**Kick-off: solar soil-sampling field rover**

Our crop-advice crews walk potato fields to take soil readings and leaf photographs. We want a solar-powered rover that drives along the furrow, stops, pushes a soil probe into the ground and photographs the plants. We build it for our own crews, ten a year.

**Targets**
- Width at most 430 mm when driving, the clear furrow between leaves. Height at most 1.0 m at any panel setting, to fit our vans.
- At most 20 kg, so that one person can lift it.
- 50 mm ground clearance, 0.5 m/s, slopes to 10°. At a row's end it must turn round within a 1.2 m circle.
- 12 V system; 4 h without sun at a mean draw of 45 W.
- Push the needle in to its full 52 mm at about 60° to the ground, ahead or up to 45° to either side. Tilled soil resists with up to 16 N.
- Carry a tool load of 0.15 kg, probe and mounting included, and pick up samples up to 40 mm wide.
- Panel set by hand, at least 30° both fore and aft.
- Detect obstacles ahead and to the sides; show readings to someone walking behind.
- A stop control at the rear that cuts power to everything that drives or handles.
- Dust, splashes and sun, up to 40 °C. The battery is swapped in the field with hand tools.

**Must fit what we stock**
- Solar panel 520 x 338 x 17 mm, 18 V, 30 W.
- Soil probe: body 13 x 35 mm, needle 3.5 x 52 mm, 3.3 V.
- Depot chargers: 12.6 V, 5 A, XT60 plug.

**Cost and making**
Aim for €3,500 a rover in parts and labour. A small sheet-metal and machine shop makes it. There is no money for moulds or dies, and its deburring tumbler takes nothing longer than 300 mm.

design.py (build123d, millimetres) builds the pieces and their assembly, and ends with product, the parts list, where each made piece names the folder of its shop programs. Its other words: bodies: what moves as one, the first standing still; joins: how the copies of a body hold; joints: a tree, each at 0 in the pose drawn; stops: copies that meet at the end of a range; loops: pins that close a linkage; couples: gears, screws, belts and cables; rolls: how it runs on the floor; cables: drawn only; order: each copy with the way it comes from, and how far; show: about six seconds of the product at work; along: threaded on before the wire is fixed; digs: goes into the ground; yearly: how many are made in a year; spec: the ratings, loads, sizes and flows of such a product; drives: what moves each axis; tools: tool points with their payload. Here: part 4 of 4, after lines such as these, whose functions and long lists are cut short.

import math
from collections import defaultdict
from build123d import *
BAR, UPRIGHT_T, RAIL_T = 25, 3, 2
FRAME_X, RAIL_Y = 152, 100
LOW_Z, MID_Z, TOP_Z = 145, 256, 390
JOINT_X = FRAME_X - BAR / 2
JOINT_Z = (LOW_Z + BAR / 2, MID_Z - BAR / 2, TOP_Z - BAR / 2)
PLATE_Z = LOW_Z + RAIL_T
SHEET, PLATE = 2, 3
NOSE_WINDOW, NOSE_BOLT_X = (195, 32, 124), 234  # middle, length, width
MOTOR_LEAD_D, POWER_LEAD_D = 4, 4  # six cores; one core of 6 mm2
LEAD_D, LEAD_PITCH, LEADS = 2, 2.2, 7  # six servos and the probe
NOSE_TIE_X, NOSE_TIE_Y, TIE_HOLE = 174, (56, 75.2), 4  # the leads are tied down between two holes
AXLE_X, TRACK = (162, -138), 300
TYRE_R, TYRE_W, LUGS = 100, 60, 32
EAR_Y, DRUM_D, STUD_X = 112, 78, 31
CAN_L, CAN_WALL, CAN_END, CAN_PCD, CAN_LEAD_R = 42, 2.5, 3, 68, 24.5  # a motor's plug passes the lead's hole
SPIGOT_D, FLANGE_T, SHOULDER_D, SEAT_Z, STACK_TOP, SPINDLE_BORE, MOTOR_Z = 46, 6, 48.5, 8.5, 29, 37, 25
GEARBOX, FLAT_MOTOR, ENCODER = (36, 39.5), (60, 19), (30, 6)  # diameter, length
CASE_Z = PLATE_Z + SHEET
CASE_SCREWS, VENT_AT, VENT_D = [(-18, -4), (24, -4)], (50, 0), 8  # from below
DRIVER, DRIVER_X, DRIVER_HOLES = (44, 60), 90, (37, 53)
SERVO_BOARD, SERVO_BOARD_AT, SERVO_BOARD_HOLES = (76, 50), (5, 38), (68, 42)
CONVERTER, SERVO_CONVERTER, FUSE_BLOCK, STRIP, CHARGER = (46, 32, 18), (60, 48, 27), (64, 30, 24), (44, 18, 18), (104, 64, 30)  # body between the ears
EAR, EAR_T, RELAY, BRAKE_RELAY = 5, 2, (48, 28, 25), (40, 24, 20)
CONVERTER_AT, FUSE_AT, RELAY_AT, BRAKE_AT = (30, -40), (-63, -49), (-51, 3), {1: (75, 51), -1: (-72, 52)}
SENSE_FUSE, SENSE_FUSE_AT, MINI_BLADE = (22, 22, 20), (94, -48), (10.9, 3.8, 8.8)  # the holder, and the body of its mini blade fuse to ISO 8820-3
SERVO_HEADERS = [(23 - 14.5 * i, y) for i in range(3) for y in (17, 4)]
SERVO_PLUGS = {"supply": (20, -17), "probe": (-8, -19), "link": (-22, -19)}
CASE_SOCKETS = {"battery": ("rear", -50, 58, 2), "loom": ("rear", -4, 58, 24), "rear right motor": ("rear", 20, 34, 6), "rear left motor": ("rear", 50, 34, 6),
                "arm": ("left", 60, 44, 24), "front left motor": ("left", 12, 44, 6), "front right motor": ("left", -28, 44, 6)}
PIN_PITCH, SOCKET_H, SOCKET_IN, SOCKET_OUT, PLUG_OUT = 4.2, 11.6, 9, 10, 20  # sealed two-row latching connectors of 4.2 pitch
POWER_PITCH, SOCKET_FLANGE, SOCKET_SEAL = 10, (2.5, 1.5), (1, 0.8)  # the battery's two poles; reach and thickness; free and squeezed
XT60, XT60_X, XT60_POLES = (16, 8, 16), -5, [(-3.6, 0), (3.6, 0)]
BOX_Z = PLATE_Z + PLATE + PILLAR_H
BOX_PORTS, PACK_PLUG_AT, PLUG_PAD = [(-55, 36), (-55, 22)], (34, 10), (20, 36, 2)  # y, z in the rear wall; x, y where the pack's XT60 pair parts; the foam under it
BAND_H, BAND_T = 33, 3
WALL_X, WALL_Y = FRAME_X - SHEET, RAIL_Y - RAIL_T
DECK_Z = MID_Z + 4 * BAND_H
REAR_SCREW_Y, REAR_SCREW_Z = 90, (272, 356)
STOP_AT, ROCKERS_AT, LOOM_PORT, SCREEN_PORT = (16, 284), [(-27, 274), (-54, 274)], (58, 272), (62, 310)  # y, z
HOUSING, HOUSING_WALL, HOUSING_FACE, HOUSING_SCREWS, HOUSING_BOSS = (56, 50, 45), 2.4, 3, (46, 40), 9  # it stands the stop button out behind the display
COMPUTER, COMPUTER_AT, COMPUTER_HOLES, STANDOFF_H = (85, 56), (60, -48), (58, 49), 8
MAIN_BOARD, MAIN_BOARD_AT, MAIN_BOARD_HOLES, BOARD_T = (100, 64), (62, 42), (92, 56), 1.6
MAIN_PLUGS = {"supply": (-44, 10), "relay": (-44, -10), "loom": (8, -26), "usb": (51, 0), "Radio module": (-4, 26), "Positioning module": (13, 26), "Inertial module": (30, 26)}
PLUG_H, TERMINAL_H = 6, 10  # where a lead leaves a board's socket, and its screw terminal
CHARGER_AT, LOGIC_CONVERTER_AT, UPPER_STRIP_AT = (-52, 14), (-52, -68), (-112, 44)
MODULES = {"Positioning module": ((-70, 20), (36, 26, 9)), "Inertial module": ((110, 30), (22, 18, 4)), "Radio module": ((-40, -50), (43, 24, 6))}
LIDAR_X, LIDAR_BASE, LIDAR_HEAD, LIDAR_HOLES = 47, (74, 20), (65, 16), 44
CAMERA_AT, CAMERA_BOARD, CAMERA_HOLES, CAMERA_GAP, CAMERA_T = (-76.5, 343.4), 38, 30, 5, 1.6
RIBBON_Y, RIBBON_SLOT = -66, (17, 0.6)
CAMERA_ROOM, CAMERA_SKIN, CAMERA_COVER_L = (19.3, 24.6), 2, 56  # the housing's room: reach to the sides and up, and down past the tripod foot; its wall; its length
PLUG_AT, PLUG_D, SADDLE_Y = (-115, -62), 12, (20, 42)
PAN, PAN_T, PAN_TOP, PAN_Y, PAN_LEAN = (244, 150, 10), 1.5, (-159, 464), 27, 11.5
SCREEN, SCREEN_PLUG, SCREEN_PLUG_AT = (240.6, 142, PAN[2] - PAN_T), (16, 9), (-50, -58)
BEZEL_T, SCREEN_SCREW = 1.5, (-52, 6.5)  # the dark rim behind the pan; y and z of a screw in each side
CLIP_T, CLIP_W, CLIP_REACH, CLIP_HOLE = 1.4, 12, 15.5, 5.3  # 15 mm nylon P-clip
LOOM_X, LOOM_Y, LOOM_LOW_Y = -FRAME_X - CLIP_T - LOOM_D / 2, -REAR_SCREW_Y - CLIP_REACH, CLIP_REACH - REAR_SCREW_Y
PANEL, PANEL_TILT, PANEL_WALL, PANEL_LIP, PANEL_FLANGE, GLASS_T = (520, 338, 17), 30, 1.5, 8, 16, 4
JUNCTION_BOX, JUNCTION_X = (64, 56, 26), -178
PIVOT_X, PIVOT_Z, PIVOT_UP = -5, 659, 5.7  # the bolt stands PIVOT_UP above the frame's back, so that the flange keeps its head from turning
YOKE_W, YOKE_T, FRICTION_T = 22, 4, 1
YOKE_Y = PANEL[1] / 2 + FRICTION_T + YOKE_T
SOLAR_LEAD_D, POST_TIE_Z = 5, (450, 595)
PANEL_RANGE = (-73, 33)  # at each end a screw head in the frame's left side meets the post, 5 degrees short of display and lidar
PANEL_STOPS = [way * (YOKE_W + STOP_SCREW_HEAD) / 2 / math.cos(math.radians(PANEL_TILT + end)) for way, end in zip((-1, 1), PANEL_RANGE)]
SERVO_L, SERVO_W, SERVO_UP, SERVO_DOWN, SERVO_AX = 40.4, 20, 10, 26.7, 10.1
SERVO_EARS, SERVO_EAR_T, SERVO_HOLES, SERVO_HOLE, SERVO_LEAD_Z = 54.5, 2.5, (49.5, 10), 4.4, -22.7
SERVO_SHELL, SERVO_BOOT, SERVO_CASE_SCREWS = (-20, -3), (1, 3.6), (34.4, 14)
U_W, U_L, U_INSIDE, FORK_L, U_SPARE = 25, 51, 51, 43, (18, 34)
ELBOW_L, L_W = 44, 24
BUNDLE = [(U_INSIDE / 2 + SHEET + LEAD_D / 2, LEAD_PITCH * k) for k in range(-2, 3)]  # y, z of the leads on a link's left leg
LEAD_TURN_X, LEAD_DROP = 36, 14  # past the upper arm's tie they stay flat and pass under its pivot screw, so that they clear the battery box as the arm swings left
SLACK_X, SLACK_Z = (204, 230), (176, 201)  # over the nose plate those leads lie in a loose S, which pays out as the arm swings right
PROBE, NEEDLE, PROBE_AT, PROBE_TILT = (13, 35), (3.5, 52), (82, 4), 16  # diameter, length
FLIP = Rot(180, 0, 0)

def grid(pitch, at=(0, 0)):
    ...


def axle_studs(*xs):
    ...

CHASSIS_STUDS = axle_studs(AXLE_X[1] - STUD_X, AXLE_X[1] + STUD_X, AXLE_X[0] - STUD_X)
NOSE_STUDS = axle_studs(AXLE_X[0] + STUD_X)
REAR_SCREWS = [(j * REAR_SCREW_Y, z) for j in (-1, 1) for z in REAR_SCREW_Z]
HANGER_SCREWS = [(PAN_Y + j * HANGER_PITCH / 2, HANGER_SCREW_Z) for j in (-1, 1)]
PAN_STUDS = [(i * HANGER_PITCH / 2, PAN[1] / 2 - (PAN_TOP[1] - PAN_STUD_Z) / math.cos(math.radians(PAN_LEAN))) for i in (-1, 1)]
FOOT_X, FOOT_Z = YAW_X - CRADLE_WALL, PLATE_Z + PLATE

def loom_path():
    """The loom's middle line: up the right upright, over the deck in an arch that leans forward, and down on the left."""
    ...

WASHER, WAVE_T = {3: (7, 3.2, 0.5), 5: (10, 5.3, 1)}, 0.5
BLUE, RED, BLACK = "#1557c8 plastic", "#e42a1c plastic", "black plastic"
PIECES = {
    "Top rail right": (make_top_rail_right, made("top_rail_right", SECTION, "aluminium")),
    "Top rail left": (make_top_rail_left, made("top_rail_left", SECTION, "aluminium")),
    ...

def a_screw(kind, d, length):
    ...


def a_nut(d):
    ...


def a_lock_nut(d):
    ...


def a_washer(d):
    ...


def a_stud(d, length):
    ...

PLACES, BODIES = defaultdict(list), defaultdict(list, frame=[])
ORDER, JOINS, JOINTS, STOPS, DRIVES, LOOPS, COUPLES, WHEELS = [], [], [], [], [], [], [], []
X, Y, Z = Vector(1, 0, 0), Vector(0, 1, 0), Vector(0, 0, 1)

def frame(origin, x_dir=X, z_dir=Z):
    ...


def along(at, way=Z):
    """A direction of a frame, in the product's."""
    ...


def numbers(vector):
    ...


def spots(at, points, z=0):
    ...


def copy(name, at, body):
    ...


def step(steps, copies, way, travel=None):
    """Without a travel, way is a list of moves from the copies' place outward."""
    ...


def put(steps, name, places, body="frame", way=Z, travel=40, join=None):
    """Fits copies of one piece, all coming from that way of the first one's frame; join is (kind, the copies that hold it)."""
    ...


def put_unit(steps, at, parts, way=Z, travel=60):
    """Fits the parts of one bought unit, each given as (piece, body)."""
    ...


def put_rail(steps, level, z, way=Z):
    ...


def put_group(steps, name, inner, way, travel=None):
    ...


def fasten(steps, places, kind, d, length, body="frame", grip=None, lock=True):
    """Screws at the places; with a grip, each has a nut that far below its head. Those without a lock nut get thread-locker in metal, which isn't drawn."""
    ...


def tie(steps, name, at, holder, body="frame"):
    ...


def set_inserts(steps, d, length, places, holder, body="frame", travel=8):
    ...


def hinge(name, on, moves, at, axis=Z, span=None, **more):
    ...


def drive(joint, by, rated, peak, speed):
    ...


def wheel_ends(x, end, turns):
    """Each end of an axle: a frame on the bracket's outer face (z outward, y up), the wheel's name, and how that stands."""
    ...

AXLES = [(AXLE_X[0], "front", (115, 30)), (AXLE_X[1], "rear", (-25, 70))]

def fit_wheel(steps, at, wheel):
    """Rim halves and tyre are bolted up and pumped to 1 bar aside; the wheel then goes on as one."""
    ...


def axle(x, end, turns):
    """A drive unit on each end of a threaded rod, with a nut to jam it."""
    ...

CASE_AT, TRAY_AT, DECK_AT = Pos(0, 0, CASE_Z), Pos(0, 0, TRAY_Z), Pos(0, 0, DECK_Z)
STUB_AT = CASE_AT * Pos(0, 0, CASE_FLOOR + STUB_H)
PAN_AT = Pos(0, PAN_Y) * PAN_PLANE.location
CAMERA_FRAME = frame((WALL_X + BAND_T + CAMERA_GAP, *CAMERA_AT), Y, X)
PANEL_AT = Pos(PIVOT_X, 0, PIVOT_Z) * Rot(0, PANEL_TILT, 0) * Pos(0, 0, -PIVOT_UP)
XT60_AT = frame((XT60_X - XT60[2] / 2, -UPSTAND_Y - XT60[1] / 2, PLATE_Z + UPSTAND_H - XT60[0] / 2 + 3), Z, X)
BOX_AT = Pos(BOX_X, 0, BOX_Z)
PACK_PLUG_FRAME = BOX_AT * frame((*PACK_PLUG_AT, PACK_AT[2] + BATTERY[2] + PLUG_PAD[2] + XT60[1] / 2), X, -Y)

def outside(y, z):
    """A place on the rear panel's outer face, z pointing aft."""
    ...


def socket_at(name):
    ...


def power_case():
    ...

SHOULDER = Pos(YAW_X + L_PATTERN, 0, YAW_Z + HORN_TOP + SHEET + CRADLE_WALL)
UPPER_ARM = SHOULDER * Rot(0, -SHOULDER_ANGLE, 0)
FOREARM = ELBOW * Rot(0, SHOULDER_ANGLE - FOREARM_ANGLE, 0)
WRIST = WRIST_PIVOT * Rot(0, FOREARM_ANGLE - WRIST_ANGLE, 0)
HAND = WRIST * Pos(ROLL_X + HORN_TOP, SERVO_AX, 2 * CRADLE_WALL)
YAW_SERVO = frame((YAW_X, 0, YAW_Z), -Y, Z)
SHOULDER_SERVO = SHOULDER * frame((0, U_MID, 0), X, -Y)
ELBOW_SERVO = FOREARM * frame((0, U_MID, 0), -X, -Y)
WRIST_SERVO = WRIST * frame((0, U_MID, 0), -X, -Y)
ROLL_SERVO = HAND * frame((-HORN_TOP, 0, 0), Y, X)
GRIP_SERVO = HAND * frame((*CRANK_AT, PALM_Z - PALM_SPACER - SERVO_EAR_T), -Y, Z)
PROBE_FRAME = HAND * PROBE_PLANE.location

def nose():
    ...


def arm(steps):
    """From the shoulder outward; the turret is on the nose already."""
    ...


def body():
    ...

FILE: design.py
def top():
    steps = []
    deck = put(steps, "Deck", DECK_AT * Pos(0, 0, -BAND_T))
    put(steps, "Deck gasket", DECK_AT * Pos(0, 0, -BAND_T), way=-Z, travel=10, join=("glue", deck))
    put_rail(steps, "Top", TOP_Z)
    JOINS.extend([deck, f"Top rail {side}-1", "glue"] for side in ("right", "left"))  # double-sided tape
    put(steps, "Yoke", Pos(PIVOT_X, 0, TOP_Z))
    fasten(steps, spots(Pos(0, 0, TOP_Z + YOKE_T), axle_studs(PIVOT_X)), "ISO7045", 4, 12, "frame", YOKE_T + RAIL_T)
    lidar = DECK_AT * Pos(LIDAR_X, 0)
    put(steps, "Lidar gasket", lidar, join=("glue", deck))
    put(steps, "Lead saddle", spots(DECK_AT, [(PLUG_AT[0], y) for y in SADDLE_Y]), join=("glue", deck))
    drive("lidar", put_unit(steps, lidar, [("Lidar base", "frame"), ("Lidar head", "lidar head")], travel=20), 0.005, 0.01, 3600)
    hinge("lidar", "frame", "lidar head", lidar)
    fasten(steps, [at * FLIP for at in spots(lidar, grid((LIDAR_HOLES, LIDAR_HOLES)), -BAND_T)], "ISO7045", 3, 8)
    put(steps, "Panel plug", DECK_AT * Pos(*PLUG_AT), travel=15)
    put(steps, "Plug nut", DECK_AT * Pos(*PLUG_AT, -BAND_T) * FLIP, travel=10)
    for name, (at, size) in MODULES.items():
        put(steps, name, DECK_AT * Pos(*at, -BAND_T), way=-Z, join=("glue", deck))  # double-sided tape
    return steps


def camera(steps):
    holes, mount_steps = grid((CAMERA_HOLES, CAMERA_HOLES)), []
    mount = put(mount_steps, "Camera mount", CAMERA_FRAME * Pos(0, 0, -CAMERA_GAP))
    set_inserts(mount_steps, 2.5, 4, spots(CAMERA_FRAME, holes), mount)
    put_group(steps, "camera mount", mount_steps, X, 10)
    JOINS.extend([mount, band, "glue"] for band in ("Red front band-1", "Top front band-1"))  # solvent cement
    board, lens = step(steps, [copy("Camera board", CAMERA_FRAME, "frame"), copy("Camera lens", CAMERA_FRAME * Pos(0, 0, CAMERA_T), "frame")], X, 20)
    JOINS.append([lens, board, "glue"])
    fasten(steps, spots(CAMERA_FRAME, holes, CAMERA_T), "ISO7045", 2.5, 6)
    cover_steps, wall = [], CAMERA_FRAME * Pos(0, 0, -CAMERA_GAP)
    housing = put(cover_steps, "Camera housing", wall)
    put(cover_steps, "Camera window", wall * Pos(0, 0, CAMERA_COVER_L), travel=10, join=("glue", housing))
    put_group(steps, "camera housing", cover_steps, X, 70)
    JOINS.extend([housing, band, "glue"] for band in ("Camera band-1", "Red front band-1", "Top front band-1"))  # bedded in silicone


def loom():
    steps = []
    wrap = put(steps, "Spiral wrap", Pos(LOOM_X, 0, 0))
    for at in (Pos(LOOM_X, LOOM_LOW_Y, REAR_SCREW_Z[0]) * FLIP, Pos(LOOM_X, LOOM_Y, REAR_SCREW_Z[1])):
        clip = copy("Loom clip", at, "frame")
        steps.append({"put": [clip], "in_place": "opened"})
        JOINS.append([clip, wrap, "clamp"])
    return steps


def display():
    steps, hanger_steps = [], []
    pan = put(steps, "Display pan", PAN_AT)
    studs = [at * FLIP for at in spots(PAN_AT, PAN_STUDS, PAN_T)]
    put(steps, a_stud(4, 10), studs, way=-Z, travel=12, join=("press", pan))
    put(steps, "Screen", PAN_AT * Pos(0, 0, PAN_T), travel=20, join=("glue", pan))  # double-sided tape
    for i in (-1, 1):
        fasten(steps, [PAN_AT * frame((i * PAN[0] / 2, *SCREEN_SCREW), Y, i * X)], "ISO7045", 2.5, 6)
    hanger = put(hanger_steps, "Display hanger", Pos(0, PAN_Y))
    put(hanger_steps, "Clinch nut M4", [outside(*at) * Pos(0, 0, SHEET) for at in HANGER_SCREWS], travel=4, join=("press", hanger))
    put_group(steps, "hanger", hanger_steps, -along(PAN_AT), 10)
    put(steps, a_lock_nut(4), [at * Pos(0, 0, PAN_T + SHEET) for at in studs], travel=8)
    return steps


def solar_panel(steps):
    rim, glass, seal, *bonded = put_unit(steps, PANEL_AT, [(name, "panel") for name in ("Panel frame", "Panel glass", "Panel seal", "Panel cells", "Junction box")], travel=60)
    JOINS.extend([[seal, rim, "glue"], *([part, glass, "glue"] for part in (seal, *bonded))])  # silicone, cured in place
    for side in (-1, 1):
        at = PANEL_AT * frame((0, side * PANEL[1] / 2, PIVOT_UP), X, side * Y)
        put(steps, "Friction washer", at, "panel", -side * Y, 30)
        put(steps, a_screw("ISO4017", 5, 16), at * Pos(0, 0, -PANEL_WALL) * FLIP, "panel", travel=35)
        outer = at * Pos(0, 0, FRICTION_T + YOKE_T)
        put(steps, a_washer(5), outer, "panel", travel=15)
        put(steps, "Wave washer", outer * Pos(0, 0, WASHER[5][2]), "panel", travel=15)
        put(steps, "Wing nut", outer * Pos(0, 0, WASHER[5][2] + WAVE_T) * Rot(0, 0, side * 25), "panel", travel=15)
    stops = [PANEL_AT * frame((x, PANEL[1] / 2, PIVOT_UP), X, Y) for x in PANEL_STOPS]  # the frame's flange keeps their nuts from turning
    put(steps, a_nut(5), [at * Pos(0, 0, -PANEL_WALL) * FLIP for at in stops], "panel", travel=25)
    for end, screw_copy in zip(PANEL_RANGE, fasten(steps, stops, "ISO4762", 5, 8, "panel")):
        STOPS.append({"joint": "panel tilt", "at": end, "between": [screw_copy, "Yoke-1"]})
    for z in POST_TIE_Z:
        tie(steps, "Post tie", frame((PIVOT_X, YOKE_Y, z), Z, -X), "Yoke-1")
    hinge("panel tilt", "frame", "panel", Pos(PIVOT_X, 0, PIVOT_Z), Y, PANEL_RANGE, holds_by=["Friction washer-1", "Yoke-1"])


def joint_screws(steps, level, length, grip=None):
    for side in (-1, 1):
        fasten(steps, [frame((i * JOINT_X, side * (RAIL_Y + UPRIGHT_T), JOINT_Z[level]), X, side * Y) for i in (-1, 1)], "ISO7045", 4, length, "frame", grip)

def rover(steps):
    for x, end, turns in AXLES:
        put_group(steps, end + " axle", axle(x, end, turns), Z, 10)
    put_rail(steps, "Bottom", LOW_Z)
    plate = put(steps, "Chassis plate", Pos(0, 0, PLATE_Z))
    put(steps, a_lock_nut(5), spots(CASE_AT, CHASSIS_STUDS), travel=12)
    put_group(steps, "nose", nose(), Z, 40)
    put(steps, a_lock_nut(5), spots(Pos(0, 0, FOOT_Z), NOSE_STUDS), travel=12)
    fasten(steps, spots(Pos(0, 0, FOOT_Z), axle_studs(NOSE_BOLT_X)), "ISO7045", 4, 12, "frame", PLATE + RAIL_T)
    put(steps, "Upright", spots(Pos(0, 0, LOW_Z), grid((2 * JOINT_X, 2 * RAIL_Y + UPRIGHT_T))))
    joint_screws(steps, 0, 12, UPRIGHT_T + RAIL_T)
    put(steps, "Charge socket", XT60_AT, way=X, join=("glue", plate))  # hook-and-loop tape: it is taken in the hand to plug in
    put_group(steps, "body", body(), Z, 170)
    joint_screws(steps, 1, 12, UPRIGHT_T + RAIL_T)
    put_group(steps, "loom", loom(), -X, 30)
    fasten(steps, [outside(y, z) * Pos(0, 0, 2 * CLIP_T) for y, z in REAR_SCREWS[:2]], "ISO7045", 4, 10)
    put_group(steps, "display", display(), -X, 20)
    fasten(steps, [outside(*at) * Pos(0, 0, -SHEET) * FLIP for at in HANGER_SCREWS], "ISO7045", 4, 8)
    put_group(steps, "top", top(), [[0, 0, 4], [4, 0, 0], [0, 0, 40]])
    joint_screws(steps, 2, 14)
    for place in AXLES:
        for at, wheel, turn in wheel_ends(*place):
            fit_wheel(steps, at * Rot(0, 0, turn), wheel)
    camera(steps)
    arm(steps)
    solar_panel(steps)
    put_group(steps, "power case", power_case(), -X, 320)
    fasten(steps, [Pos(x, y, PLATE_Z) * FLIP for x, y in CASE_SCREWS], "ISO7045", 3, 8)
    for name, (*place, ways) in CASE_SOCKETS.items():
        put(steps, f"Plug {ways} ways", socket_at(name), travel=40)


rover(ORDER)


# ---------------------------------------------------------------- wiring

CABLES = []
BEND = 5  # radius of a corner in diameters, where the runs are long enough
TWIN = Vector(0, 2.3, 0)  # half the way between two wires on one terminal
LOOM_END = Vector(9 - FRAME_X, *LOOM_PORT)  # its sheath ends inside the gland
RUBBER, ORANGE, PINK, DARK_RED = "black rubber", "#e8701e plastic", "#eda4ad plastic", "#7c1a22 plastic"


def cable(d, finish, *runs, bend=BEND):
    """Each run is (body, corners or a wire), and is fixed to that body; between two runs the cable hangs free."""
    points = []
    for body, corners in runs:
        if isinstance(corners, Wire):
            points += [[body, numbers(corners @ (k / 24)), numbers(corners % (k / 24))] for k in range(1, 24)]
            continue
        corners = [Vector(p) for p in corners]
        legs = [b - a for a, b in zip(corners, corners[1:])]
        ways = [leg.normalized() for leg in legs]
        turns = [0, *(math.tan(math.radians(u.get_angle(v)) / 2) for u, v in zip(ways, ways[1:])), 0]
        points.append([body, numbers(corners[0]), numbers(ways[0])])
        for k in range(1, len(legs)):
            lead = turns[k] * min(bend * d, *(0.97 * legs[i].length / (turns[i] + turns[i + 1]) for i in (k - 1, k)))
            points += [[body, numbers(corners[k] + way * along_it), numbers(way)] for way, along_it in ((ways[k - 1], -lead), (ways[k], lead))]
        points.append([body, numbers(corners[-1]), numbers(ways[-1])])
    CABLES.append({"d": d, "finish": finish, "through": points})


def on(at, *points):
    return [(at * Pos(*p)).position for p in points]


def level(z, *points):
    return [Vector(p[0], p[1], z) for p in map(tuple, points)]


def jumper(d, finish, start, end, z, *via):
    """From one terminal to another, running level at a height."""
    cable(d, finish, ("frame", [start, *level(z, start, *via, end), end]))


def terminals(base, at, size, ways, turn=0, side=0):
    return on(base * Pos(*at) * Rot(0, 0, turn), *(((k - (ways - 1) / 2) * size[0] / (ways + 0.5), side, size[2]) for k in range(ways)))


def driver_terminal(end, y):
    return on(STUB_AT, (end * (DRIVER_X - 13), y, 14))[0]


def pins(name, across=0):
    """Where a lead leaves a connector of the power case: inside at the socket, and outside at the plug."""
    return on(socket_at(name), (across, 0, -SOCKET_IN), (across, 0, PLUG_OUT))


def inward(d, finish, name, across, end, z, *via):
    """From a socket's pin to a terminal in the power case, running level at a height."""
    pin, plug = pins(name, across)
    clear = pin + (pin - plug).normalized() * (3.2 * d)
    cable(d, finish, ("frame", [pin, *([clear] if z != pin.Z else []), *level(z, *via, end), end]))


def wire_power_case():
    feed, bus, logic_way, charge_way, wheel_way, servo_way, front_bus = terminals(STUB_AT, FUSE_AT, FUSE_BLOCK, 7)
    servo_in, servo_out, wheel_in, wheel_out, coil = terminals(STUB_AT, RELAY_AT, RELAY, 5, 90)
    converter = terminals(STUB_AT, CONVERTER_AT, SERVO_CONVERTER, 4)
    sense_in, sense_out = terminals(STUB_AT, SENSE_FUSE_AT, SENSE_FUSE, 2)
    brakes = {end: terminals(STUB_AT, at, BRAKE_RELAY, 5)[::end] for end, at in BRAKE_AT.items()}  # the coil, two channels, two motors
    drivers = {end: [driver_terminal(end, y) for y in range(-18, 19, 6)] for end in (1, -1)}  # minus, plus, commands, two encoders, two channels
    supply, link = (on(STUB_AT * Pos(*SERVO_BOARD_AT), (*SERVO_PLUGS[name], BOARD_T + high))[0] for name, high in (("supply", TERMINAL_H), ("link", PLUG_H)))
    loom_z, battery_z = (CASE_Z + CASE_SOCKETS[name][2] for name in ("loom", "battery"))
    inward(POWER_LEAD_D, RED, "battery", POWER_PITCH / 2, feed - TWIN, battery_z)
    inward(POWER_LEAD_D, RUBBER, "battery", -POWER_PITCH / 2, bus, battery_z, (-100, -45))
    jumper(POWER_LEAD_D, RED, wheel_way, wheel_in, 204)
    jumper(3, RED, servo_way, servo_in, 194)
    jumper(3, RED, servo_out, converter[0], 197)
    jumper(3, RUBBER, front_bus - TWIN, converter[1], 201, (0, -56))
    jumper(3, RED, converter[2], supply - 2.54 * X, 197)
    jumper(3, RUBBER, converter[3], supply + 2.54 * X, 197)
    jumper(3, RED, wheel_out - 2.3 * X, drivers[-1][1], 195)
    jumper(3, RED, wheel_out + 2.3 * X, drivers[1][1], 205)
    jumper(3, RUBBER, bus + 4 * Y, drivers[-1][0], 194)
    jumper(3, RUBBER, front_bus + TWIN, drivers[1][0], 209)
    inward(3, RED, "loom", 21, charge_way, loom_z)
    inward(2.5, RED, "loom", 15, logic_way, 213, (-90, -19))
    inward(2.5, RUBBER, "loom", 9, front_bus, 217, (-85, -13))
    inward(2, RUBBER, "loom", 2, drivers[-1][2] - 2 * X, loom_z)
    jumper(2, RUBBER, drivers[-1][2] + 2 * X, drivers[1][2], 213)
    inward(2.5, RUBBER, "loom", -10, link, 217, (-90, 6))
    inward(1.5, RED, "loom", -4, logic_way - 3 * Y, 222, (-80, -10))
    jumper(3, RED, drivers[1][1] + 3.5 * X, sense_in, 191)
    inward(1.5, RED, "loom", -16, sense_out, 222, (-90, 12))
    inward(2, RUBBER, "loom", -21, coil - 3 * X, loom_z)
    jumper(2, RUBBER, coil, brakes[-1][0], 191)
    jumper(2, RUBBER, coil + 3 * X, brakes[1][0], 221)
    for k, side in enumerate(("right", "left")):
        front, rear, x = f"front {side} motor", f"rear {side} motor", CASE_SOCKETS[f"front {side} motor"][1]
        for end in (1, -1):
            jumper(3, RED, drivers[end][5 + k], brakes[end][1 + k], 190)
        inward(3, RED, front, 3, brakes[1][4 - k], 199 + 4 * k, (x - 3, 32 + 10 * k))
        inward(2, RUBBER, front, -3, drivers[1][3 + k], 209 + 8 * k, (x + 3, 46))
        inward(3, RED, rear, -3, brakes[-1][4 - k], 197 - 2 * k)
        inward(2, RUBBER, rear, 3, drivers[-1][3 + k], 183 + 3 * k, (-92, 12 + 12 * k))
    for k, header in enumerate(on(STUB_AT * Pos(*SERVO_BOARD_AT), *((x, y, BOARD_T + PLUG_H) for x, y in [*SERVO_HEADERS, SERVO_PLUGS["probe"]]))):
        inward(LEAD_D, RUBBER, "arm", PIN_PITCH * (LEADS // 2 - k), header, 176 + 2.5 * k)


def wire_chassis():
    """The leads lie in the two channels between power case and rails."""
    for k, (finish, (y, z)) in enumerate(zip((DARK_RED, RUBBER), BOX_PORTS)):
        pole, lane, plug = XT60_POLES[k][0], -86 - 6 * k, pins("battery", POWER_PITCH * (0.5 - k))[1]
        cable(POWER_LEAD_D, finish, ("frame", on(PACK_PLUG_FRAME, (pole, -XT60[1] / 2 - PLUG_PAD[2], -34), (pole, 0, -24), (pole, 0, -XT60[2]))))  # the pack's own lead
        in_box = [*on(PACK_PLUG_FRAME, (pole, 0, XT60[2]), (pole, 0, 22), (pole, 3.6, 38)), *on(BOX_AT, (PACK_PLUG_AT[0] + pole, y, 92), (PACK_PLUG_AT[0] + pole, y, z))]
        fall = level(BOX_Z + z, (138, y), (138, lane), *[(166, lane)] * (k == 0))
        tail = plug - (18 + 6 * k) * X
        cable(POWER_LEAD_D, finish, ("frame", [*in_box, *fall, *level(163, fall[-1], (tail.X, lane)), tail, plug]), bend=3.1)
    for finish, pole, across in zip((RUBBER, RED), on(XT60_AT, *XT60_POLES), (9, 21)):
        plug = pins("loom", across)[1]
        cable(3, finish, ("frame", [pole, pole - 12 * X, *level(pole.Z, (-100, -89), (-150, -89)), plug - 12 * X, plug]))
    boot_y, z = EAR_Y + MOTOR_Z - GEARBOX[1] - FLAT_MOTOR[1] - 3, TYRE_R + CAN_LEAD_R
    for side, name in ((-1, "right"), (1, "left")):
        x, plug, rise, lane = AXLE_X[0], pins(f"front {name} motor")[1], (137 + 4 * side, 10 * side), 165 + 2.5 * side
        cable(MOTOR_LEAD_D, RUBBER, ("frame", [*level(z, (x, side * boot_y), (x, side * 42), rise), *level(lane, rise, (rise[0], 89), (plug.X - 26, 89)), *level(plug.Z, (plug.X - 26, 89), (plug.X - 26, 114), (plug.X, 114)), plug]))
        x, plug = AXLE_X[1], pins(f"rear {name} motor")[1]
        cable(MOTOR_LEAD_D, RUBBER, ("frame", [*level(z, (x, side * boot_y), (x, side * 45), (x - 26, side * 45)), plug - 26 * X, plug]))
    wrap, plug = Pos(LOOM_X, 0, 0) * loom_path(), pins("loom")[1]
    right, left = wrap @ 0, wrap @ 1
    cable(8, RUBBER, ("frame", [plug, plug - 34 * X, right - 26 * Z, right]), ("frame", wrap),
          ("frame", [left, left + 46 * (wrap % 1), *level(LOOM_PORT[1], (-202, 110), (-202, LOOM_PORT[0]), (-175, LOOM_PORT[0]))]),
          ("frame", level(LOOM_PORT[1], (-FRAME_X, LOOM_PORT[0]), LOOM_END)))


def wire_body():
    charger, converter = terminals(TRAY_AT, CHARGER_AT, CHARGER, 6, 90), terminals(TRAY_AT, LOGIC_CONVERTER_AT, CONVERTER, 4)
    logic, ground, charge = strip = terminals(TRAY_AT, UPPER_STRIP_AT, STRIP, 3, 90)
    plug = {name: Vector(MAIN_BOARD_AT[0] + x, MAIN_BOARD_AT[1] + y, MID_Z + STANDOFF_H + BOARD_T + (TERMINAL_H if name in ("supply", "relay") else PLUG_H)) for name, (x, y) in MAIN_PLUGS.items()}
    computer = Pos(*COMPUTER_AT, MID_Z + STANDOFF_H)
    header, display_socket, camera_socket = on(computer, (-22, 24.5, 10), (-8, -23, 6), (12, -23, 6))
    usb = on(computer, *((COMPUTER[0] - COMPUTER_HOLES[0] / 2 - 1.5, y, 9) for y in (-1, 17)))
    (drive_in, drive_out), (logic_in, logic_out) = ([Vector(25 - FRAME_X, y, z + dz) for dz in (-3.5, 3.5)] for y, z in ROCKERS_AT)
    stop_in, stop_out = (Vector(47 - HOUSING[2] - FRAME_X, STOP_AT[0] + dy, STOP_AT[1]) for dy in (-14, 14))
    gland = on(PANEL_AT, (JUNCTION_X, JUNCTION_BOX[1] / 2 + 10, -2))[0]
    post, rail_top = YOKE_Y + SOLAR_LEAD_D / 2 + 0.1, TOP_Z + SOLAR_LEAD_D / 2 + 0.1
    cable(SOLAR_LEAD_D, RUBBER, ("panel", [gland, *on(PANEL_AT, (JUNCTION_X, 52, -2), (JUNCTION_X - 10, 90, -42), (-130, 135, -18))]),  # it hangs free from the gland to the upper tie, with 40 of slack
          ("frame", [(PIVOT_X - 20, post + 1, 636), (PIVOT_X, post, 614), (PIVOT_X, post, 440), (PIVOT_X - 15, post, 415), *level(rail_top, (PIVOT_X - 15, post), (PIVOT_X - 15, 66), (PLUG_AT[0], 66), (PLUG_AT[0], 10)),
                     *level(DECK_Z + 9, (PLUG_AT[0], -20), (PLUG_AT[0], PLUG_AT[1] + 22))]))
    jumper(4, RUBBER, Vector(*PLUG_AT, DECK_Z - 10), charger[0], 335)
    for finish, terminal, k in zip((RED, RUBBER, RED), strip, (-1, 0, 1)):  # the loom's three heavy cores enter the strip's side
        side = Vector(terminal.X - STRIP[1] / 2, terminal.Y, LOOM_END.Z - 4)
        cable(2.5, finish, ("frame", [LOOM_END + Vector(0, 2.5 * k, -2), LOOM_END + Vector(5, 2.5 * k, -2), side - 5 * X, side]))
    cable(5, RUBBER, ("frame", [LOOM_END + 1.5 * Z, LOOM_END + Vector(16, 0, 1.5), *level(318, LOOM_END + 16 * X, plug["loom"]), plug["loom"]]))
    jumper(3, RED, charger[5], charge, 300)
    jumper(3, RUBBER, charger[4], ground + TWIN, 299)
    cable(3, RED, ("frame", [logic, *level(296, logic, (-100, 0), (-100, logic_in.Y)), *level(logic_in.Z, (-100, logic_in.Y)), logic_in]))
    cable(3, RED, ("frame", [logic_out - 1.5 * Y, logic_out + Vector(13, -1.5), *level(296, (-100, converter[0].Y), converter[0]), converter[0]]))
    jumper(3, RUBBER, ground - TWIN, converter[1], 304, (-90, 30), (-90, -50))
    for k, finish in enumerate((RED, RUBBER)):  # 5 V and its return
        jumper(3, finish, converter[2 + k] - TWIN, header + 5.08 * k * X, 300 + 4 * k)
        jumper(2, finish, converter[2 + k] + TWIN, plug["supply"] + 5.08 * (0.5 - k) * Y, 292, (4 * k - 12, -46 - 4 * k), (4 * k - 12, 20))
    cable(2, RED, ("frame", [logic_out + 1.5 * Y, logic_out + Vector(10, 1.5), drive_in + 10 * X, drive_in]))
    cable(2, RED, ("frame", [drive_out, drive_out + 10 * X, stop_in + 33 * X, stop_in]))
    cable(2, RED, ("frame", [stop_out, stop_out + 11 * X, *level(310, stop_out + 11 * X, plug["relay"]), plug["relay"]]))
    cable(3, RUBBER, ("frame", [usb[1], usb[1] + 18 * X, *level(plug["usb"].Z - 3, (usb[1].X + 18, plug["usb"].Y), plug["usb"])]))
    cable(3, RUBBER, ("frame", [usb[0], usb[0] + 18 * X, *level(345, usb[0] + 18 * X, (LIDAR_X, 0)), (LIDAR_X, 0, DECK_Z - 6)]))
    slot = MID_Z + 2 * BAND_H - RIBBON_SLOT[1] / 2
    cable(0.4, ORANGE, ("frame", [(WALL_X + BAND_T + CAMERA_GAP, RIBBON_Y, slot + 2), *level(slot, (WALL_X + BAND_T, RIBBON_Y), (WALL_X - 20, RIBBON_Y)), *level(310, camera_socket), camera_socket]))
    socket = on(PAN_AT, (*SCREEN_PLUG_AT, PAN_T - 4), (*SCREEN_PLUG_AT, -13))
    cable(3, RUBBER, ("frame", [*socket, *level(SCREEN_PORT[1], (-170, SCREEN_PORT[0]), (-135, SCREEN_PORT[0])), *level(325, (-100, 20), display_socket), display_socket]))
    for (name, (at, size)), z in zip(MODULES.items(), (350, 330, 340)):
        jumper(2, RUBBER, Vector(*at, DECK_Z - BAND_T - size[2]), plug[name], z)


def wire_arm():
    floor, low = FOOT_Z + 9, FOOT_Z + LEAD_PITCH / 2

    def leaving(servo, length):
        return on(servo, *((SERVO_AX + SERVO_BOOT[0] + x, 0, SERVO_LEAD_Z) for x in (0, length)))

    def to_plug(k, x):
        """Side by side under the tie, and along the left channel to the power case's plug."""
        place = k - LEADS // 2
        y, lane, plug = sum(NOSE_TIE_Y) / 2 + LEAD_PITCH * place, 90 + LEAD_PITCH * place, pins("arm", -PIN_PITCH * place)[1]
        return [*level(low, (x, y), (NOSE_TIE_X - 9, y)), *level(179, (150, y), (128, lane), (plug.X, lane), (plug.X, 110)), (plug.X, 110, plug.Z), plug]

    cable(LEAD_D, PINK, ("turret", [*leaving(SHOULDER_SERVO, 10), *on(SHOULDER, (14, 12, 26), (-6, -12, 28))]), ("frame", [(238, -34, 197), (222, -38, floor), (188, -30, floor - 2), (188, 30, low), *to_plug(0, 188)]))
    cable(LEAD_D, ORANGE, ("frame", [*leaving(YAW_SERVO, 12), (FOOT_X + 0.3, -25, 166), (FOOT_X + 0.3, -27, 127), (222, -32, 139), (202, -36, 139), (191, -10, floor), (191, 30, low), *to_plug(1, 191)]))
    leads = [(ORANGE, [("forearm", [*leaving(ELBOW_SERVO, 9), *on(FOREARM, (-14, 16, 20), (14, 20, 25), (44, 20, 17), (44, 38, 10), (26, 36, 4))])]),
             (PINK, [("wrist", [*leaving(WRIST_SERVO, 8), *on(WRIST, (-20, 20, -7))])]),
             (DARK_RED, [("wrist", [*leaving(ROLL_SERVO, 14), *on(WRIST, (11, 37, 13), (0, 39, 3))])]),
             (ORANGE, [("hand", [*leaving(GRIP_SERVO, 10), *on(HAND, (6, -8, -36))]), ("wrist", on(WRIST, (46, 22, 4), (44, 52, 5), (26, 52, 6), (22, 36, 8), (9, 36, 15), (0, 39, 4)))]),
             (RUBBER, [("right finger", on(PROBE_FRAME, (0, 0, 0), (0, 0, -16))), ("hand", on(HAND, (30, 6, 13), (14, 9, 14))), ("wrist", on(WRIST, (40, 39, 20), (26, 40, 14), (10, 41, 12), (0, 44, 2)))])]
    for k, ((finish, runs), (y, z)) in enumerate(zip(leads, BUNDLE)):
        def along_leg(link, x0, x1, off=(-10, 4, 0)):
            return on(link, (x0 + 10, y + 4, z), (x0, y, z), (x1, y, z), Vector(x1, y, z) + off)

        fold = [(x, 68 + LEAD_PITCH * k) for x in SLACK_X]
        cable(LEAD_D, finish, *runs, *[("forearm", along_leg(FOREARM, ELBOW_L + 18, ELBOW_L - 6))] * (k > 0),
              ("upper arm", along_leg(UPPER_ARM, 2 * U_L - 30, LEAD_TURN_X - z / 2, (-LEAD_DROP, 0, -LEAD_DROP))),
              ("turret", on(SHOULDER, (10 - z / 2, y, z - 12), (4 - z / 2, y, z - 16))),
              ("frame", [*level(SLACK_Z[1], *fold[::-1]), *level(SLACK_Z[0], *fold), *to_plug(2 + k, SLACK_X[1])]))


wire_power_case()
wire_chassis()
wire_body()
wire_arm()


def copies(name):
    piece = PIECES[name][0]()
    return [place * piece for place in PLACES[name]]


if __name__ == "__main__":
    assembly = Compound(children=[
        *copies("Top rail right"),  # Top rail right
        *copies("Top rail left"),  # Top rail left
        *copies("Middle rail right"),  # Middle rail right
        *copies("Middle rail left"),  # Middle rail left
        *copies("Bottom rail right"),  # Bottom rail right
        *copies("Bottom rail left"),  # Bottom rail left
        *copies("Upright"),  # Upright
        *copies("Chassis plate"),  # Chassis plate
        *copies("Nose plate"),  # Nose plate
        *copies("Yoke"),  # Yoke
        *copies("Axle bracket"),  # Axle bracket
        *copies("Spindle"),  # Spindle
        *copies("Hub"),  # Hub
        *copies("Drive plate"),  # Drive plate
        *copies("Drive dog"),  # Drive dog
        *copies("Motor can"),  # Motor can
        *copies("Inner spacer"),  # Inner spacer
        *copies("Outer spacer"),  # Outer spacer
        *copies("Retainer"),  # Retainer
        *copies("Rim half"),  # Rim half
        *copies("Power case"),  # Power case
        *copies("Case lid"),  # Case lid
        *copies("Case gasket"),  # Case gasket
        *copies("Battery box"),  # Battery box
        *copies("Battery lid"),  # Battery lid
        *copies("Corner post"),  # Corner post
        *copies("Black side band"),  # Black side band
        *copies("Red side band"),  # Red side band
        *copies("Top side band"),  # Top side band
        *copies("Black front band"),  # Black front band
        *copies("Red front band"),  # Red front band
        *copies("Top front band"),  # Top front band
        *copies("Camera band"),  # Camera band
        *copies("Camera mount"),  # Camera mount
        *copies("Camera housing"),  # Camera housing
        *copies("Camera window"),  # Camera window
        *copies("Deck"),  # Deck
        *copies("Tray"),  # Tray
        *copies("Rear panel"),  # Rear panel
        *copies("Stop housing"),  # Stop housing
        *copies("Display pan"),  # Display pan
        *copies("Display hanger"),  # Display hanger
        *copies("Arm foot"),  # Arm foot
        *copies("Cradle"),  # Cradle
        *copies("Yaw fork"),  # Yaw fork
        *copies("U bracket"),  # U bracket
        *copies("L bracket"),  # L bracket
        *copies("Palm"),  # Palm
        *copies("Driving crank"),  # Driving crank
        *copies("Driven crank"),  # Driven crank
        *copies("Idle link"),  # Idle link
        *copies("Finger"),  # Finger
        *copies("Pivot bush"),  # Pivot bush
        *copies("Probe holder"),  # Probe holder
        *copies("Controller board"),  # Controller board
        *copies("Servo board"),  # Servo board
        *copies("Tyre"),  # Tyre
        *copies("Inner tube"),  # Inner tube
        *copies("Valve elbow"),  # Valve elbow
        *copies("Gear motor"),  # Gear motor
        *copies("Motor shaft"),  # Motor shaft
        *copies("Hub bearing inner"),  # Hub bearing inner
        *copies("Hub bearing outer"),  # Hub bearing outer
        *copies("Hub ring"),  # Hub ring
        *copies("Tie rod"),  # Tie rod
        *copies("Pivot bearing inner"),  # Pivot bearing inner
        *copies("Pivot bearing outer"),  # Pivot bearing outer
        *copies("Servo case"),  # Servo case
        *copies("Servo output"),  # Servo output
        *copies("Strong servo case"),  # Strong servo case
        *copies("Strong servo shell"),  # Strong servo shell
        *copies("Strong servo output"),  # Strong servo output
        *copies("Wrist servo case"),  # Wrist servo case
        *copies("Wrist servo output"),  # Wrist servo output
        *copies("Servo eyelet"),  # Servo eyelet
        *copies("Soil probe"),  # Soil probe
        *copies("Probe needle"),  # Probe needle
        *copies("Panel frame"),  # Panel frame
        *copies("Panel glass"),  # Panel glass
        *copies("Panel seal"),  # Panel seal
        *copies("Panel cells"),  # Panel cells
        *copies("Junction box"),  # Junction box
        *copies("Lidar base"),  # Lidar base
        *copies("Lidar head"),  # Lidar head
        *copies("Camera board"),  # Camera board
        *copies("Camera lens"),  # Camera lens
        *copies("Screen"),  # Screen
        *copies("Spiral wrap"),  # Spiral wrap
        *copies("Link tie"),  # Link tie
        *copies("Post tie"),  # Post tie
        *copies("Nose tie"),  # Nose tie
        *copies("Lead saddle"),  # Lead saddle
        *copies("Loom clip"),  # Loom clip
        *copies("Can grommet"),  # Can grommet
        *copies("Plate grommet"),  # Plate grommet
        *copies("Box grommet"),  # Box grommet
        *copies("Cable gland"),  # Cable gland
        *copies("Gland nut"),  # Gland nut
        *copies("Socket 2 ways"),  # Socket 2 ways
        *copies("Socket 24 ways"),  # Socket 24 ways
        *copies("Socket 6 ways"),  # Socket 6 ways
        *copies("Socket seal 2 ways"),  # Socket seal 2 ways
        *copies("Socket seal 24 ways"),  # Socket seal 24 ways
        *copies("Socket seal 6 ways"),  # Socket seal 6 ways
        *copies("Plug 2 ways"),  # Plug 2 ways
        *copies("Plug 24 ways"),  # Plug 24 ways
        *copies("Plug 6 ways"),  # Plug 6 ways
        *copies("Main battery"),  # Main battery
        *copies("Pack socket"),  # Pack socket
        *copies("Pack plug"),  # Pack plug
        *copies("Box seal"),  # Box seal
        *copies("Case vent"),  # Case vent
        *copies("Thermal pad"),  # Thermal pad
        *copies("Lidar gasket"),  # Lidar gasket
        *copies("Deck gasket"),  # Deck gasket
        *copies("Box pad"),  # Box pad
        *copies("Plug pad"),  # Plug pad
        *copies("Top pad"),  # Top pad
        *copies("Motor driver"),  # Motor driver
        *copies("Servo converter"),  # Servo converter
        *copies("Logic converter"),  # Logic converter
        *copies("Fuse block"),  # Fuse block
        *copies("Sense fuse"),  # Sense fuse
        *copies("Stop relay"),  # Stop relay
        *copies("Brake relay"),  # Brake relay
        *copies("Terminal strip"),  # Terminal strip
        *copies("Charge controller"),  # Charge controller
        *copies("Computer"),  # Computer
        *copies("Positioning module"),  # Positioning module
        *copies("Inertial module"),  # Inertial module
        *copies("Radio module"),  # Radio module
        *copies("Charge socket"),  # Charge socket
        *copies("Panel plug"),  # Panel plug
        *copies("Plug nut"),  # Plug nut
        *copies("Stop button"),  # Stop button
        *copies("Stop head"),  # Stop head
        *copies("Stop ring"),  # Stop ring
        *copies("Stop contacts"),  # Stop contacts
        *copies("Rocker switch"),  # Rocker switch
        *copies("Pillar"),  # Pillar
        *copies("Palm spacer"),  # Palm spacer
        *copies("Pivot shim"),  # Pivot shim
        *copies("Friction washer"),  # Friction washer
        *copies("Wave washer"),  # Wave washer
        *copies("Wing nut"),  # Wing nut
        *copies("Clinch nut M3"),  # Clinch nut M3
        *copies("Clinch nut M4"),  # Clinch nut M4
        *copies("Nut M10"),  # Nut M10
        *copies("Stud M5x16"),  # Stud M5x16
        *copies("Countersunk screw M3x12"),  # Countersunk screw M3x12
        *copies("Cap screw M4x50"),  # Cap screw M4x50
        *copies("Lock nut M5"),  # Lock nut M5
        *copies("Pan screw M3x10"),  # Pan screw M3x10
        *copies("Lock nut M3"),  # Lock nut M3
        *copies("Pan screw M4x12"),  # Pan screw M4x12
        *copies("Lock nut M4"),  # Lock nut M4
        *copies("Button screw M3x8"),  # Button screw M3x8
        *copies("Pan screw M3x5"),  # Pan screw M3x5
        *copies("Pan screw M3x8"),  # Pan screw M3x8
        *copies("Insert M4x6"),  # Insert M4x6
        *copies("Insert M3x6"),  # Insert M3x6
        *copies("Cap screw M4x10"),  # Cap screw M4x10
        *copies("Standoff M2.5"),  # Standoff M2.5
        *copies("Standoff M3"),  # Standoff M3
        *copies("Pan screw M3x6"),  # Pan screw M3x6
        *copies("Pan screw M2.5x6"),  # Pan screw M2.5x6
        *copies("Pan screw M4x10"),  # Pan screw M4x10
        *copies("Pan screw M4x8"),  # Pan screw M4x8
        *copies("Stud M4x10"),  # Stud M4x10
        *copies("Pan screw M4x14"),  # Pan screw M4x14
        *copies("Button screw M4x10"),  # Button screw M4x10
        *copies("Button screw M5x16"),  # Button screw M5x16
        *copies("Insert M2.5x4"),  # Insert M2.5x4
        *copies("Nut M3"),  # Nut M3
        *copies("Washer M3"),  # Washer M3
        *copies("Button screw M3x6"),  # Button screw M3x6
        *copies("Button screw M3x5"),  # Button screw M3x5
        *copies("Button screw M3x20"),  # Button screw M3x20
        *copies("Pan screw M3x12"),  # Pan screw M3x12
        *copies("Insert M3x4"),  # Insert M3x4
        *copies("Set screw M3x8"),  # Set screw M3x8
        *copies("Bolt M5x16"),  # Bolt M5x16
        *copies("Washer M5"),  # Washer M5
        *copies("Cap screw M5x8"),  # Cap screw M5x8
        *copies("Nut M5"),  # Nut M5
        *copies("Tapping screw 2.9x9.5"),  # Tapping screw 2.9x9.5
    ])

PROBING = [{"shoulder": shoulder, "elbow": elbow, "wrist pitch": wrist} for shoulder, elbow, wrist in ((-49, -80, 136.5), (-59, -64.5, 131), (-70, -46.5, 124), (-83, -22.5, 113))]

product = {
    "name": "Solar soil-sampling field rover",
    "yearly": 10,
    "pieces": {name: entry for name, (build, entry) in PIECES.items()},
    "bodies": dict(BODIES),
    "joins": JOINS,
    "joints": JOINTS,
    "stops": STOPS,
    "loops": LOOPS,
    "couples": COUPLES,
    "drives": DRIVES,
    "rolls": {"along": [1, 0, 0], "wheels": WHEELS},
    "tools": [{"on": "Probe needle-1", "at": numbers((PROBE_FRAME * Pos(0, 0, PROBE[1] + NEEDLE[1])).position), "payload_kg": 0.11}],  # 0.15 kg with probe and holder
    # Rails. A thin drawn cable is a sleeved pair or multicore with its return; the heavy leads are single wires, red and black.
    #   Battery, 11.1 V 50 A, 222 Wh: pack (own 50 A fuse) > XT60 pair in its box > two 6 mm2 leads > 2-way plug > fuse block. It feeds every rail.
    #     At their peaks wheels (24 A), servos (12.5 A) and logic (2.5 A) draw 39 A. At a mean of 45 W, nine tenths of the pack last 4.4 h without sun.
    #   Wheels, 11.1 V 30 A: 30 A fuse > first contact of the stop relay > both motor drivers.
    #   Servos, 6.8 V 20 A: 20 A fuse > second contact of the stop relay > servo converter > servo board; its 3.3 V regulator feeds the soil probe.
    #   Logic, 11.1 V 5 A: 5 A fuse > loom > terminal strip > outer rocker > logic converter.
    #   5 V 5 A: logic converter > computer (9 W; it feeds screen, lidar and camera) and controller board (which feeds the three modules).
    #   Solar, 18 V 1.7 A: junction box > lead down the left post > deck plug > charge controller > terminal strip > loom > 10 A fuse > battery.
    #   Bench charging, 12.6 V 5 A: XT60 socket > red and black leads along the right rail > loom's plug > the same 10 A fuse and the negative bus > battery.
    #   Battery voltage: 5 A fuse > sense wire > loom > J3 of the controller board.
    #   Wheel rail's voltage: the front driver's plus terminal > 1 A fuse beside it > sense wire > loom > J3 of the controller board.
    # Wheel motors (2.8 A, 6 A peak): a six-core lead each, with a 6-way plug that passes the can's hole. Inside the case its two motor cores go through
    #   a changeover contact of the front or rear brake relay to a 10 A channel of that driver, and its four encoder cores straight to the driver.
    #   The drivers get their commands from the controller board, by a serial lead in the loom.
    # Servos (STALL_AMPS, 18.4 A in all): a three-core lead each, through the arm's 24-way plug, to the keyed 10 A sockets J2 shoulder, J3 yaw, J4 elbow,
    #   J5 wrist pitch, J6 wrist roll and J7 grip on the servo board. The controller starts them one by one.
    # Soil probe: black lead along the arm to J8 of the servo board, then through J9 and the loom to an analogue input of the controller board.
    # Lidar: USB lead to the computer. Camera: ribbon to the computer. Screen: lead through the rear panel to the computer.
    # Positioning, radio and inertial modules: a four-core lead each to the controller board, which has a USB lead to the computer.
    # The loom has thirteen cores: logic plus, minus and charging plus end on the terminal strip; ten thin ones run on unbroken to J3 of the controller board.
    #   In the power case each has its own pin of the loom's 24-way plug, and a wire from there to its unit.
    # Stop circuit: outer rocker > inner rocker > stop button > controller board > loom > coils of the stop relay and both brake relays > Q1 of the controller board.
    #   Rocker, button or controller drops all three: wheels and servos lose their supply, and the brake relays short the four motors. The computer stays on.
    #   There are no fans. Hobby servos have no brake: without power the arm sinks against the drag of their gears, so it is lowered before switching off.
    "cables": CABLES,
    "order": ORDER,
    "digs": ["Probe needle-1"],
    "show": [
        {"move": {"roll": 260, "lidar": 1080}, "seconds": 1.2},
        {"move": {"yaw": -55, "shoulder": -2, "elbow": -40, "wrist pitch": 60, "lidar": 1800}, "seconds": 0.9},
        {"move": PROBING[0], "seconds": 0.7},
        *({"move": pose, "seconds": 0.25, "steady": True} for pose in PROBING[1:]),
        {"move": {"lidar": 2880}, "seconds": 0.5},
        *({"move": pose, "seconds": 0.2, "steady": True} for pose in PROBING[-2::-1]),
        {"move": {"shoulder": -2, "elbow": -40, "wrist pitch": 60, "lidar": 3240}, "seconds": 0.6},
        {"move": {"yaw": 45, "shoulder": 15, "elbow": -55, "wrist pitch": 85, "wrist roll": -80, "grip": 40, "lidar": 3960}, "seconds": 1.1},
        {"move": {"yaw": 0, "shoulder": 0, "elbow": 0, "wrist pitch": 0, "wrist roll": 0, "grip": 0, "roll": 420, "lidar": 4680}, "seconds": 1.1},
    ],
    # The mass is an estimate.
    "spec": {"grams": 15000, "volts": 12, "watts": 45, "run_hours": 4},
}
